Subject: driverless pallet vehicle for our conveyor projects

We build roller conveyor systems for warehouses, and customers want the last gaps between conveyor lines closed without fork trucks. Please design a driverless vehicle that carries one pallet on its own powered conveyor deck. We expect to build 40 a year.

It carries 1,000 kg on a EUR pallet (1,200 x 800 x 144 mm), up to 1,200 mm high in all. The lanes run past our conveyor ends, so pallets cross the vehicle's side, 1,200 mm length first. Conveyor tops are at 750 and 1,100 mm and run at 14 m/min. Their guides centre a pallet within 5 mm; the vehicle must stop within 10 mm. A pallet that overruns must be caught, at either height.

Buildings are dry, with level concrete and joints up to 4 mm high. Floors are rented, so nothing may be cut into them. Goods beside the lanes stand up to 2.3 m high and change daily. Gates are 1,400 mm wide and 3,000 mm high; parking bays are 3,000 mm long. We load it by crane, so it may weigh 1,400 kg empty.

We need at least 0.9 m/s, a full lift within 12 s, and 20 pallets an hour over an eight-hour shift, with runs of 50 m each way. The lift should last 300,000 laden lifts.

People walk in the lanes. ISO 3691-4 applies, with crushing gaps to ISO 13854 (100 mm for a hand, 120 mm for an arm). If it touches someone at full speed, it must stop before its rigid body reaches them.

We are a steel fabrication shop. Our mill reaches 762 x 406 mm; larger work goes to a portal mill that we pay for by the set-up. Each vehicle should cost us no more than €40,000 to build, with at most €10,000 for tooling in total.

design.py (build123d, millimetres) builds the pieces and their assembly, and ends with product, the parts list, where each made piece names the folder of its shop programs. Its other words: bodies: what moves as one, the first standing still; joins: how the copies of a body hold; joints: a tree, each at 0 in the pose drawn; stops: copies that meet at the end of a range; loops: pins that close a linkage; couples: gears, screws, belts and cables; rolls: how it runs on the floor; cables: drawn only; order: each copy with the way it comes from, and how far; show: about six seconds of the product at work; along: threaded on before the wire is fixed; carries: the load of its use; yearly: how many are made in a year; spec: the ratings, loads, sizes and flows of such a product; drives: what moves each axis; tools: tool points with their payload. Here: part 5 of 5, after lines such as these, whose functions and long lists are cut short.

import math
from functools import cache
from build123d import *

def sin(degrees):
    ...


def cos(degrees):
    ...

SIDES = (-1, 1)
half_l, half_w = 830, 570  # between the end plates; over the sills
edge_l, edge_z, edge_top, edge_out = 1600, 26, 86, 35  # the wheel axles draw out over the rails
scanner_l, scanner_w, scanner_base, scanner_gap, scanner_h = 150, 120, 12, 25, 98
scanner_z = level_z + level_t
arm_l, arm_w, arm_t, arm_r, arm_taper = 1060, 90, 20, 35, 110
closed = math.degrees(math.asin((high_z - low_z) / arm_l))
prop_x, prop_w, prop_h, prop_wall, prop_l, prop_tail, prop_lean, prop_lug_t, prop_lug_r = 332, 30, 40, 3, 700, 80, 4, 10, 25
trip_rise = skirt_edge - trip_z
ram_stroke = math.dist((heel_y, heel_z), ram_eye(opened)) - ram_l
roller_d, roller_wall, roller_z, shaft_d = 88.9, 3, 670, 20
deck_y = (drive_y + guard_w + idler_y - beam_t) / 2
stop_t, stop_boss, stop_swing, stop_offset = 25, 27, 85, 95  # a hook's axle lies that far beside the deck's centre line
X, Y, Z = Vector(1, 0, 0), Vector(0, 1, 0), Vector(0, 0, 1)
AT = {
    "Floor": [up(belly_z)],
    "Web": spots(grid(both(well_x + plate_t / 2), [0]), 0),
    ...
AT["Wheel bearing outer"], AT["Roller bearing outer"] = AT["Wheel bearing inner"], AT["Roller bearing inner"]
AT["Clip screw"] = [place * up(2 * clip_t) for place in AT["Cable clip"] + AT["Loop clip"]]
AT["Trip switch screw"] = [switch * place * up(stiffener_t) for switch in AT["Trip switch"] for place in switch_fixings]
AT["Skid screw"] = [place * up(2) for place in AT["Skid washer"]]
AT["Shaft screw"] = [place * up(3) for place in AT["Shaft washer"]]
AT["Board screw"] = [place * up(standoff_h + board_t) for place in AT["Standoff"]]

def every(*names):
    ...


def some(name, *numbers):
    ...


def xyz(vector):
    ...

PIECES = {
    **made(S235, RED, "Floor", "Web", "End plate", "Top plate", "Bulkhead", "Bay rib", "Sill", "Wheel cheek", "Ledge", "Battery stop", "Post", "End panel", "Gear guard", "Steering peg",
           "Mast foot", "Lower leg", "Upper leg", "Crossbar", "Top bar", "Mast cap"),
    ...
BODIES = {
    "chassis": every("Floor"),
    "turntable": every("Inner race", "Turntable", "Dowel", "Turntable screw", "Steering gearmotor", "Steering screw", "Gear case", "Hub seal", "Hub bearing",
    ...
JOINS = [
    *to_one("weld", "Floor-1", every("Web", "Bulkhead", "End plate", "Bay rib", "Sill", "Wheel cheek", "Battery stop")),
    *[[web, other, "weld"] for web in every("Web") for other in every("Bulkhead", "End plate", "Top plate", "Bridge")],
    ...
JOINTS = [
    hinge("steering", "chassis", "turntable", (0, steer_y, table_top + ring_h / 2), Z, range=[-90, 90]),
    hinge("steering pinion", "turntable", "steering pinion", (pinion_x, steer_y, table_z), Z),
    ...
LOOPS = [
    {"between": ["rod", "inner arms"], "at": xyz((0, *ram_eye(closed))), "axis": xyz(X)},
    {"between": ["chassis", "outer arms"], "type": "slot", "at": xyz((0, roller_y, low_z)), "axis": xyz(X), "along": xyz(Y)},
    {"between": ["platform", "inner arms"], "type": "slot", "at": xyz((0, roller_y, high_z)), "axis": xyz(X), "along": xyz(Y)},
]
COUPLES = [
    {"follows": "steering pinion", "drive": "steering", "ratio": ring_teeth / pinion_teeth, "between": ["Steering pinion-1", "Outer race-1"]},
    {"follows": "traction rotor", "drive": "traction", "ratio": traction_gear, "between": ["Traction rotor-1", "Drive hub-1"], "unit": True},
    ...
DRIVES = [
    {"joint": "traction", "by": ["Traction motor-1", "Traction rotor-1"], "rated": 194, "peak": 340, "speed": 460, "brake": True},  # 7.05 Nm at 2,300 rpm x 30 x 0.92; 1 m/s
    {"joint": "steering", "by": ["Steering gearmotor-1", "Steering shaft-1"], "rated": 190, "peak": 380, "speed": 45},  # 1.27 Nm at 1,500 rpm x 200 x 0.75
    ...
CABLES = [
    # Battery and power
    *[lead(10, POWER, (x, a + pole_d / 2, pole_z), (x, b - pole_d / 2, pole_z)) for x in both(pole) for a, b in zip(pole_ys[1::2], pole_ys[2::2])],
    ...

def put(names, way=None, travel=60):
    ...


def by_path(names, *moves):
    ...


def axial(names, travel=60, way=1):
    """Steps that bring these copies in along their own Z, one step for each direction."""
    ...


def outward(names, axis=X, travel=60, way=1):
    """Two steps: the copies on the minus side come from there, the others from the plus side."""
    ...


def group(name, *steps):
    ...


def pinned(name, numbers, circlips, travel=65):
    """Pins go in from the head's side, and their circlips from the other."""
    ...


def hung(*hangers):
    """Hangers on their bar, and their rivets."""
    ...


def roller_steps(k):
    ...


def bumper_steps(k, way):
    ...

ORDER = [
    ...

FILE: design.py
    group("scissors", put(["@inner arms"]), put(["@outer arms"], (0, cos(closed), sin(closed)), arm_l), *pinned("Centre pin", (1, 2), (9, 10), 95),
          put(["@runner 1", "@runner 3"], -X), put(["@runner 2", "@runner 4"], X), *pinned("Runner pin", (1, 2), (11, 12), 95), *pinned("Stub pin", (1, 2), (5, 6))),
    group("cylinder", put(every("Cylinder barrel", "Cylinder rod")), put(every("Eye bush"), X)),
    group("lift", put(["Lift base-1"]), put(some("Track", 1, 2) + some("Pivot lug", 1, 2, 3, 4) + every("Sleeper"), Z, 100), put(every("Heel lug", "Prop lug"), Z, 140),
          put(["@cylinder"], Z, 100), by_path(["@scissors"], Y * 75, Z * 600), *pinned("Pivot pin", (1, 2), (1, 2), 105),
          by_path(["Cylinder pin-1"], -X * 80, Z * 600), by_path(["Cylinder pin-2"], -X * 80, -Y * 40, Z * 300), *axial(every("Pin screw"), 25), *axial(every("Cylinder circlip"), 10), put(every("Service prop"), Z, 400), *pinned("Stub pin", (3, 4), (7, 8)),
          put(every("Valve block", "Pump motor", "Oil tank"), Z, 500), put(every("Height encoder"), Z, 500), *axial(every("Pack screw", "Encoder screw"))),
    put(["@lift"], Z, 600), *axial(every("Base screw"), 600), *axial(every("Anchor screw"), 30),
    put(every("Trunking"), Z, 150), *axial(every("Trunking screw"), 25), *[by_path([lid], X * -way * 8, Z * 150) for lid, way in zip(every("Trunking lid"), SIDES)],
    # Platform and deck, built aside
    *[roller_steps(k) for k in range(1, 7)],
    group("trip frame", put(["End trip bar-1"]), *outward(some("Trip corner", 1, 2)), put(every("Side trip bar"), Y), *hung(1, 2, 5, 6, 7, 8),
          put(every("Trip flag"), Z), put(["Trip pan-1"], -Z, 80), *axial(some("Trip rivet", *range(17, 27)) + some("Trip glide", 1, 2), 20)),
    group("far trip bar", put(["End trip bar-2"]), *outward(some("Trip corner", 3, 4)), *hung(3, 4), *axial(some("Trip glide", 3, 4), 20)),
    *[group(f"stop {k}", put([f"Stop axle-{k}"]), *axial([f"Stop arm-{k}"]), *axial([f"Stop buffer-{k}"], 25)) for k in (1, 2)],
    group("deck", put(["Platform-1"]), put(every("Stiffener"), -Z, 160), put(["Motor plate-1"], -Z, 160), put(some("Track", 3, 4) + some("Pivot lug", 5, 6, 7, 8) + every("Motor gusset"), -Z, 160),
          put(every("Stop rib"), Z), put(every("Stop plate"), Z), put(every("Stop housing"), Z, 80), *axial(some("Stop bush", 1, 3), 90), *axial(some("Stop bush", 2, 4), 40),
          by_path(every("Deck gearmotor", "Deck shaft"), Y * 60, -Z * 150), by_path(["Deck key-1"], X * 10, -Z * 100), *axial(every("Gearmotor screw"), 30),
          by_path(["Motor sprocket-1"], -Y * 30, -Z * 130), by_path(["Shaft washer-2"], -Z * 100), *axial(["Shaft screw-2"], 25),
          put(["@stop 1"], X, 200), put(["@stop 2"], -X, 200), *axial(every("Stop circlip"), 60, -1), *axial(every("Stop gearmotor", "Stop hub"), 60, -1), *axial(every("Stop screw"), 25),
          *axial(every("Platform trim", "Wire anchor", "Loop clip") + some("Cable clip", 7, 8, 9), 20), *axial(some("Clip screw", *range(7, 12))),
          put(some("Beam foot", 3, 4), Z), *axial(some("Toe screw", 5, 6, 7, 8)), *axial(some("Toe nut", 5, 6, 7, 8), 20), put(["Idler beam-1"], Z), *axial(some("Foot screw", 5, 6, 7, 8)),
          put([f"@roller {k}" for k in range(1, 7)], Z, 200), *axial(some("Roller screw", *range(7, 13))), put(["Chain fence-1"], -Y, 160), *axial(every("Fence screw")),
          {"put": every("Roller chain", "Motor chain"), "in_place": "opened"},
          put(["Drive beam-1"], -Y, 150), put(some("Beam foot", 1, 2), -Y), *axial(some("Foot screw", 1, 2, 3, 4) + some("Toe screw", 1, 2, 3, 4) + some("Roller screw", *range(1, 7))),
          *axial(some("Toe nut", 1, 2, 3, 4), 20), *outward(every("Slot strip"), Y),
          *outward(every("Drive cap", "Idler cap")), *axial(every("Cap screw")), put(["Chain guard-1"], -Z, 160), *axial(every("Guard screw")),
          put(every("Corner bracket", "Middle bracket", "Guide block"), Z), *axial(every("Bracket screw", "Guide screw")), put(every("Photocell"), Z, 100),
          *axial(every("Photocell screw")), put(["Junction box-1"], Y), *axial(every("Box screw")),
          put(["@trip frame"], -Z, 160), *axial(some("Hanger screw", 1, 2, 3, 4, *range(9, 17)), 20), put(every("Trip switch"), -Z, 80), *axial(every("Trip switch screw"), 30)),
    by_path(["@deck"], -Y * 62, Z * 300), *axial(some("Pivot pin", 3, 4), 200, -1),
    *[by_path([f"Pivot circlip-{k}"], way * -25, -Z * 90, way * 300) for k, way in ((3, -X), (4, X))],
    put(["@far trip bar"], Y), *axial(some("Hanger screw", 5, 6, 7, 8), 20),
    # Mast
    group("mast", put(["Crossbar-1"]), *outward(every("Lower leg")), put(every("Mast foot"), -Z), put(every("Upper leg"), Z), put(["Top bar-1"], -Y, 100), put(["Mast cap-1"], Z)),
    *axial(every("Lifting eye"), 35), put(["@mast"], Z, 100), *axial(every("Mast screw")), *axial(every("Aerial", "Mast gland"), 20),
    group("scanner", put(every("Scanner base", "Scanner housing", "Scanner head")), put(["Levelling plate-1"], -Z), *axial(every("Scanner screw")),
          *axial(every("Levelling screw")), *axial(some("Levelling nut", 1, 2, 3, 4)), *axial(some("Levelling nut", 5, 6, 7, 8), 60, -1)),
    put(["@scanner"], Z),  # its four screws are turned into the cap by turns, and their nuts then locked; drawn as one move
    # Covers and bumpers
    *[group(f"hood {k}", put([f"Corner hood-{k}"]), *axial([f"Stop collar-{k}"]), *axial([f"Stop button-{k}"]), *axial([f"Button nut-{k}"])) for k in range(1, 5)],
    put(["@hood 1", "@hood 2"], X + Z, 150), put(["@hood 3", "@hood 4"], Z - X, 150), put(["Side cover-1"], X + Z, 150), put(["Side cover-2"], Z - X, 150),
    *axial(every("Hood screw", "Cover screw")), *axial(every("Cover pull", "Rim strip")),
    *outward(every("End panel"), Y), *axial(every("Panel screw")), *axial(every("Lamp")), *axial(every("Lamp screw")),
    *axial(every("Hoist plug"), 35), {"put": ["Eye chain-1"], "in_place": "opened"},
    *outward(every("Edge rail")), *axial(every("Rail screw")), *outward(every("Safety edge")),
    *bumper_steps(1, -Y), *bumper_steps(2, Y), *axial(some("Cord stop", *range(1, 7))), {"put": some("Cord stop", 7, 8, 9, 10), "in_place": "threaded"},
    *axial(every("Cord tensioner"), 40),
]

product = {
    "name": "Laser-guided pallet vehicle with scissor lift and roller deck",
    "yearly": 40,
    "pieces": PIECES,
    "bodies": BODIES,
    "joins": JOINS,
    "joints": JOINTS,
    "stops": [*[{"joint": "trip frame", "at": at, "between": [f"Trip hanger-{k}", stop]} for k in (1, 3, 5, 7) for at, stop in ((0, f"Hanger screw-{2 * k}"), (trip_rise, "Platform-1"))],
              *[{"joint": f"{side} prop", "at": at, "between": [f"Service prop-{k}", stop]}
                for k, side in ((1, "left"), (2, "right")) for at, stop in ((0, f"Track-{k}"), (90 + prop_lean, "Sleeper-1"))]],
    "loops": LOOPS,
    "couples": COUPLES,
    "drives": DRIVES,
    "rolls": {"along": xyz(Y), "wheels": [["traction", "Drive tyre-1"], ["left wheel", "Load tyre-1"], ["right wheel", "Load tyre-2"]], "driven_by": "traction"},
    "tools": [{"on": "Platform-1", "at": xyz((0, deck_y, roller_z + roller_d / 2)), "payload_kg": 1000}],
    "carries": [{"on": every("Roller tube"), "newtons": 9810}],
    "cables": CABLES,
    "order": ORDER,
    "show": [
        {"move": {"steering": 50, "scanner": 360}, "seconds": 0.7},
        {"move": {"steering": 0, "scanner": 720}, "seconds": 0.6},
        {"move": {"traction": 360, "scanner": 1440}, "seconds": 1.5},
        {"move": {"lift": round(ram_stroke, 1), "scanner": 2160}, "seconds": 1.5},
        {"move": {"rollers": 720, "scanner": 2880}, "seconds": 1.3, "steady": True},
        {"move": {"left stop": stop_swing, "right stop": stop_swing, "scanner": 3240}, "seconds": 0.8},
        {"move": {"lift": 0, "scanner": 3960}, "seconds": 1.2},
        {"move": {"traction": 0, "scanner": 4680}, "seconds": 1.2},
    ],
    "spec": {
        "grams": 1200000,
        "volts": 48,
        "size": [2 * (half_w + edge_out), None, scanner_z + scanner_base + scanner_gap + scanner_h],
        "loads": [{"on": "Stop arm-2", "newtons": 5500, "way": xyz(X), "at": xyz(AT["Stop buffer"][1].position)}],  # a tonne that arrives at full speed
    },
}
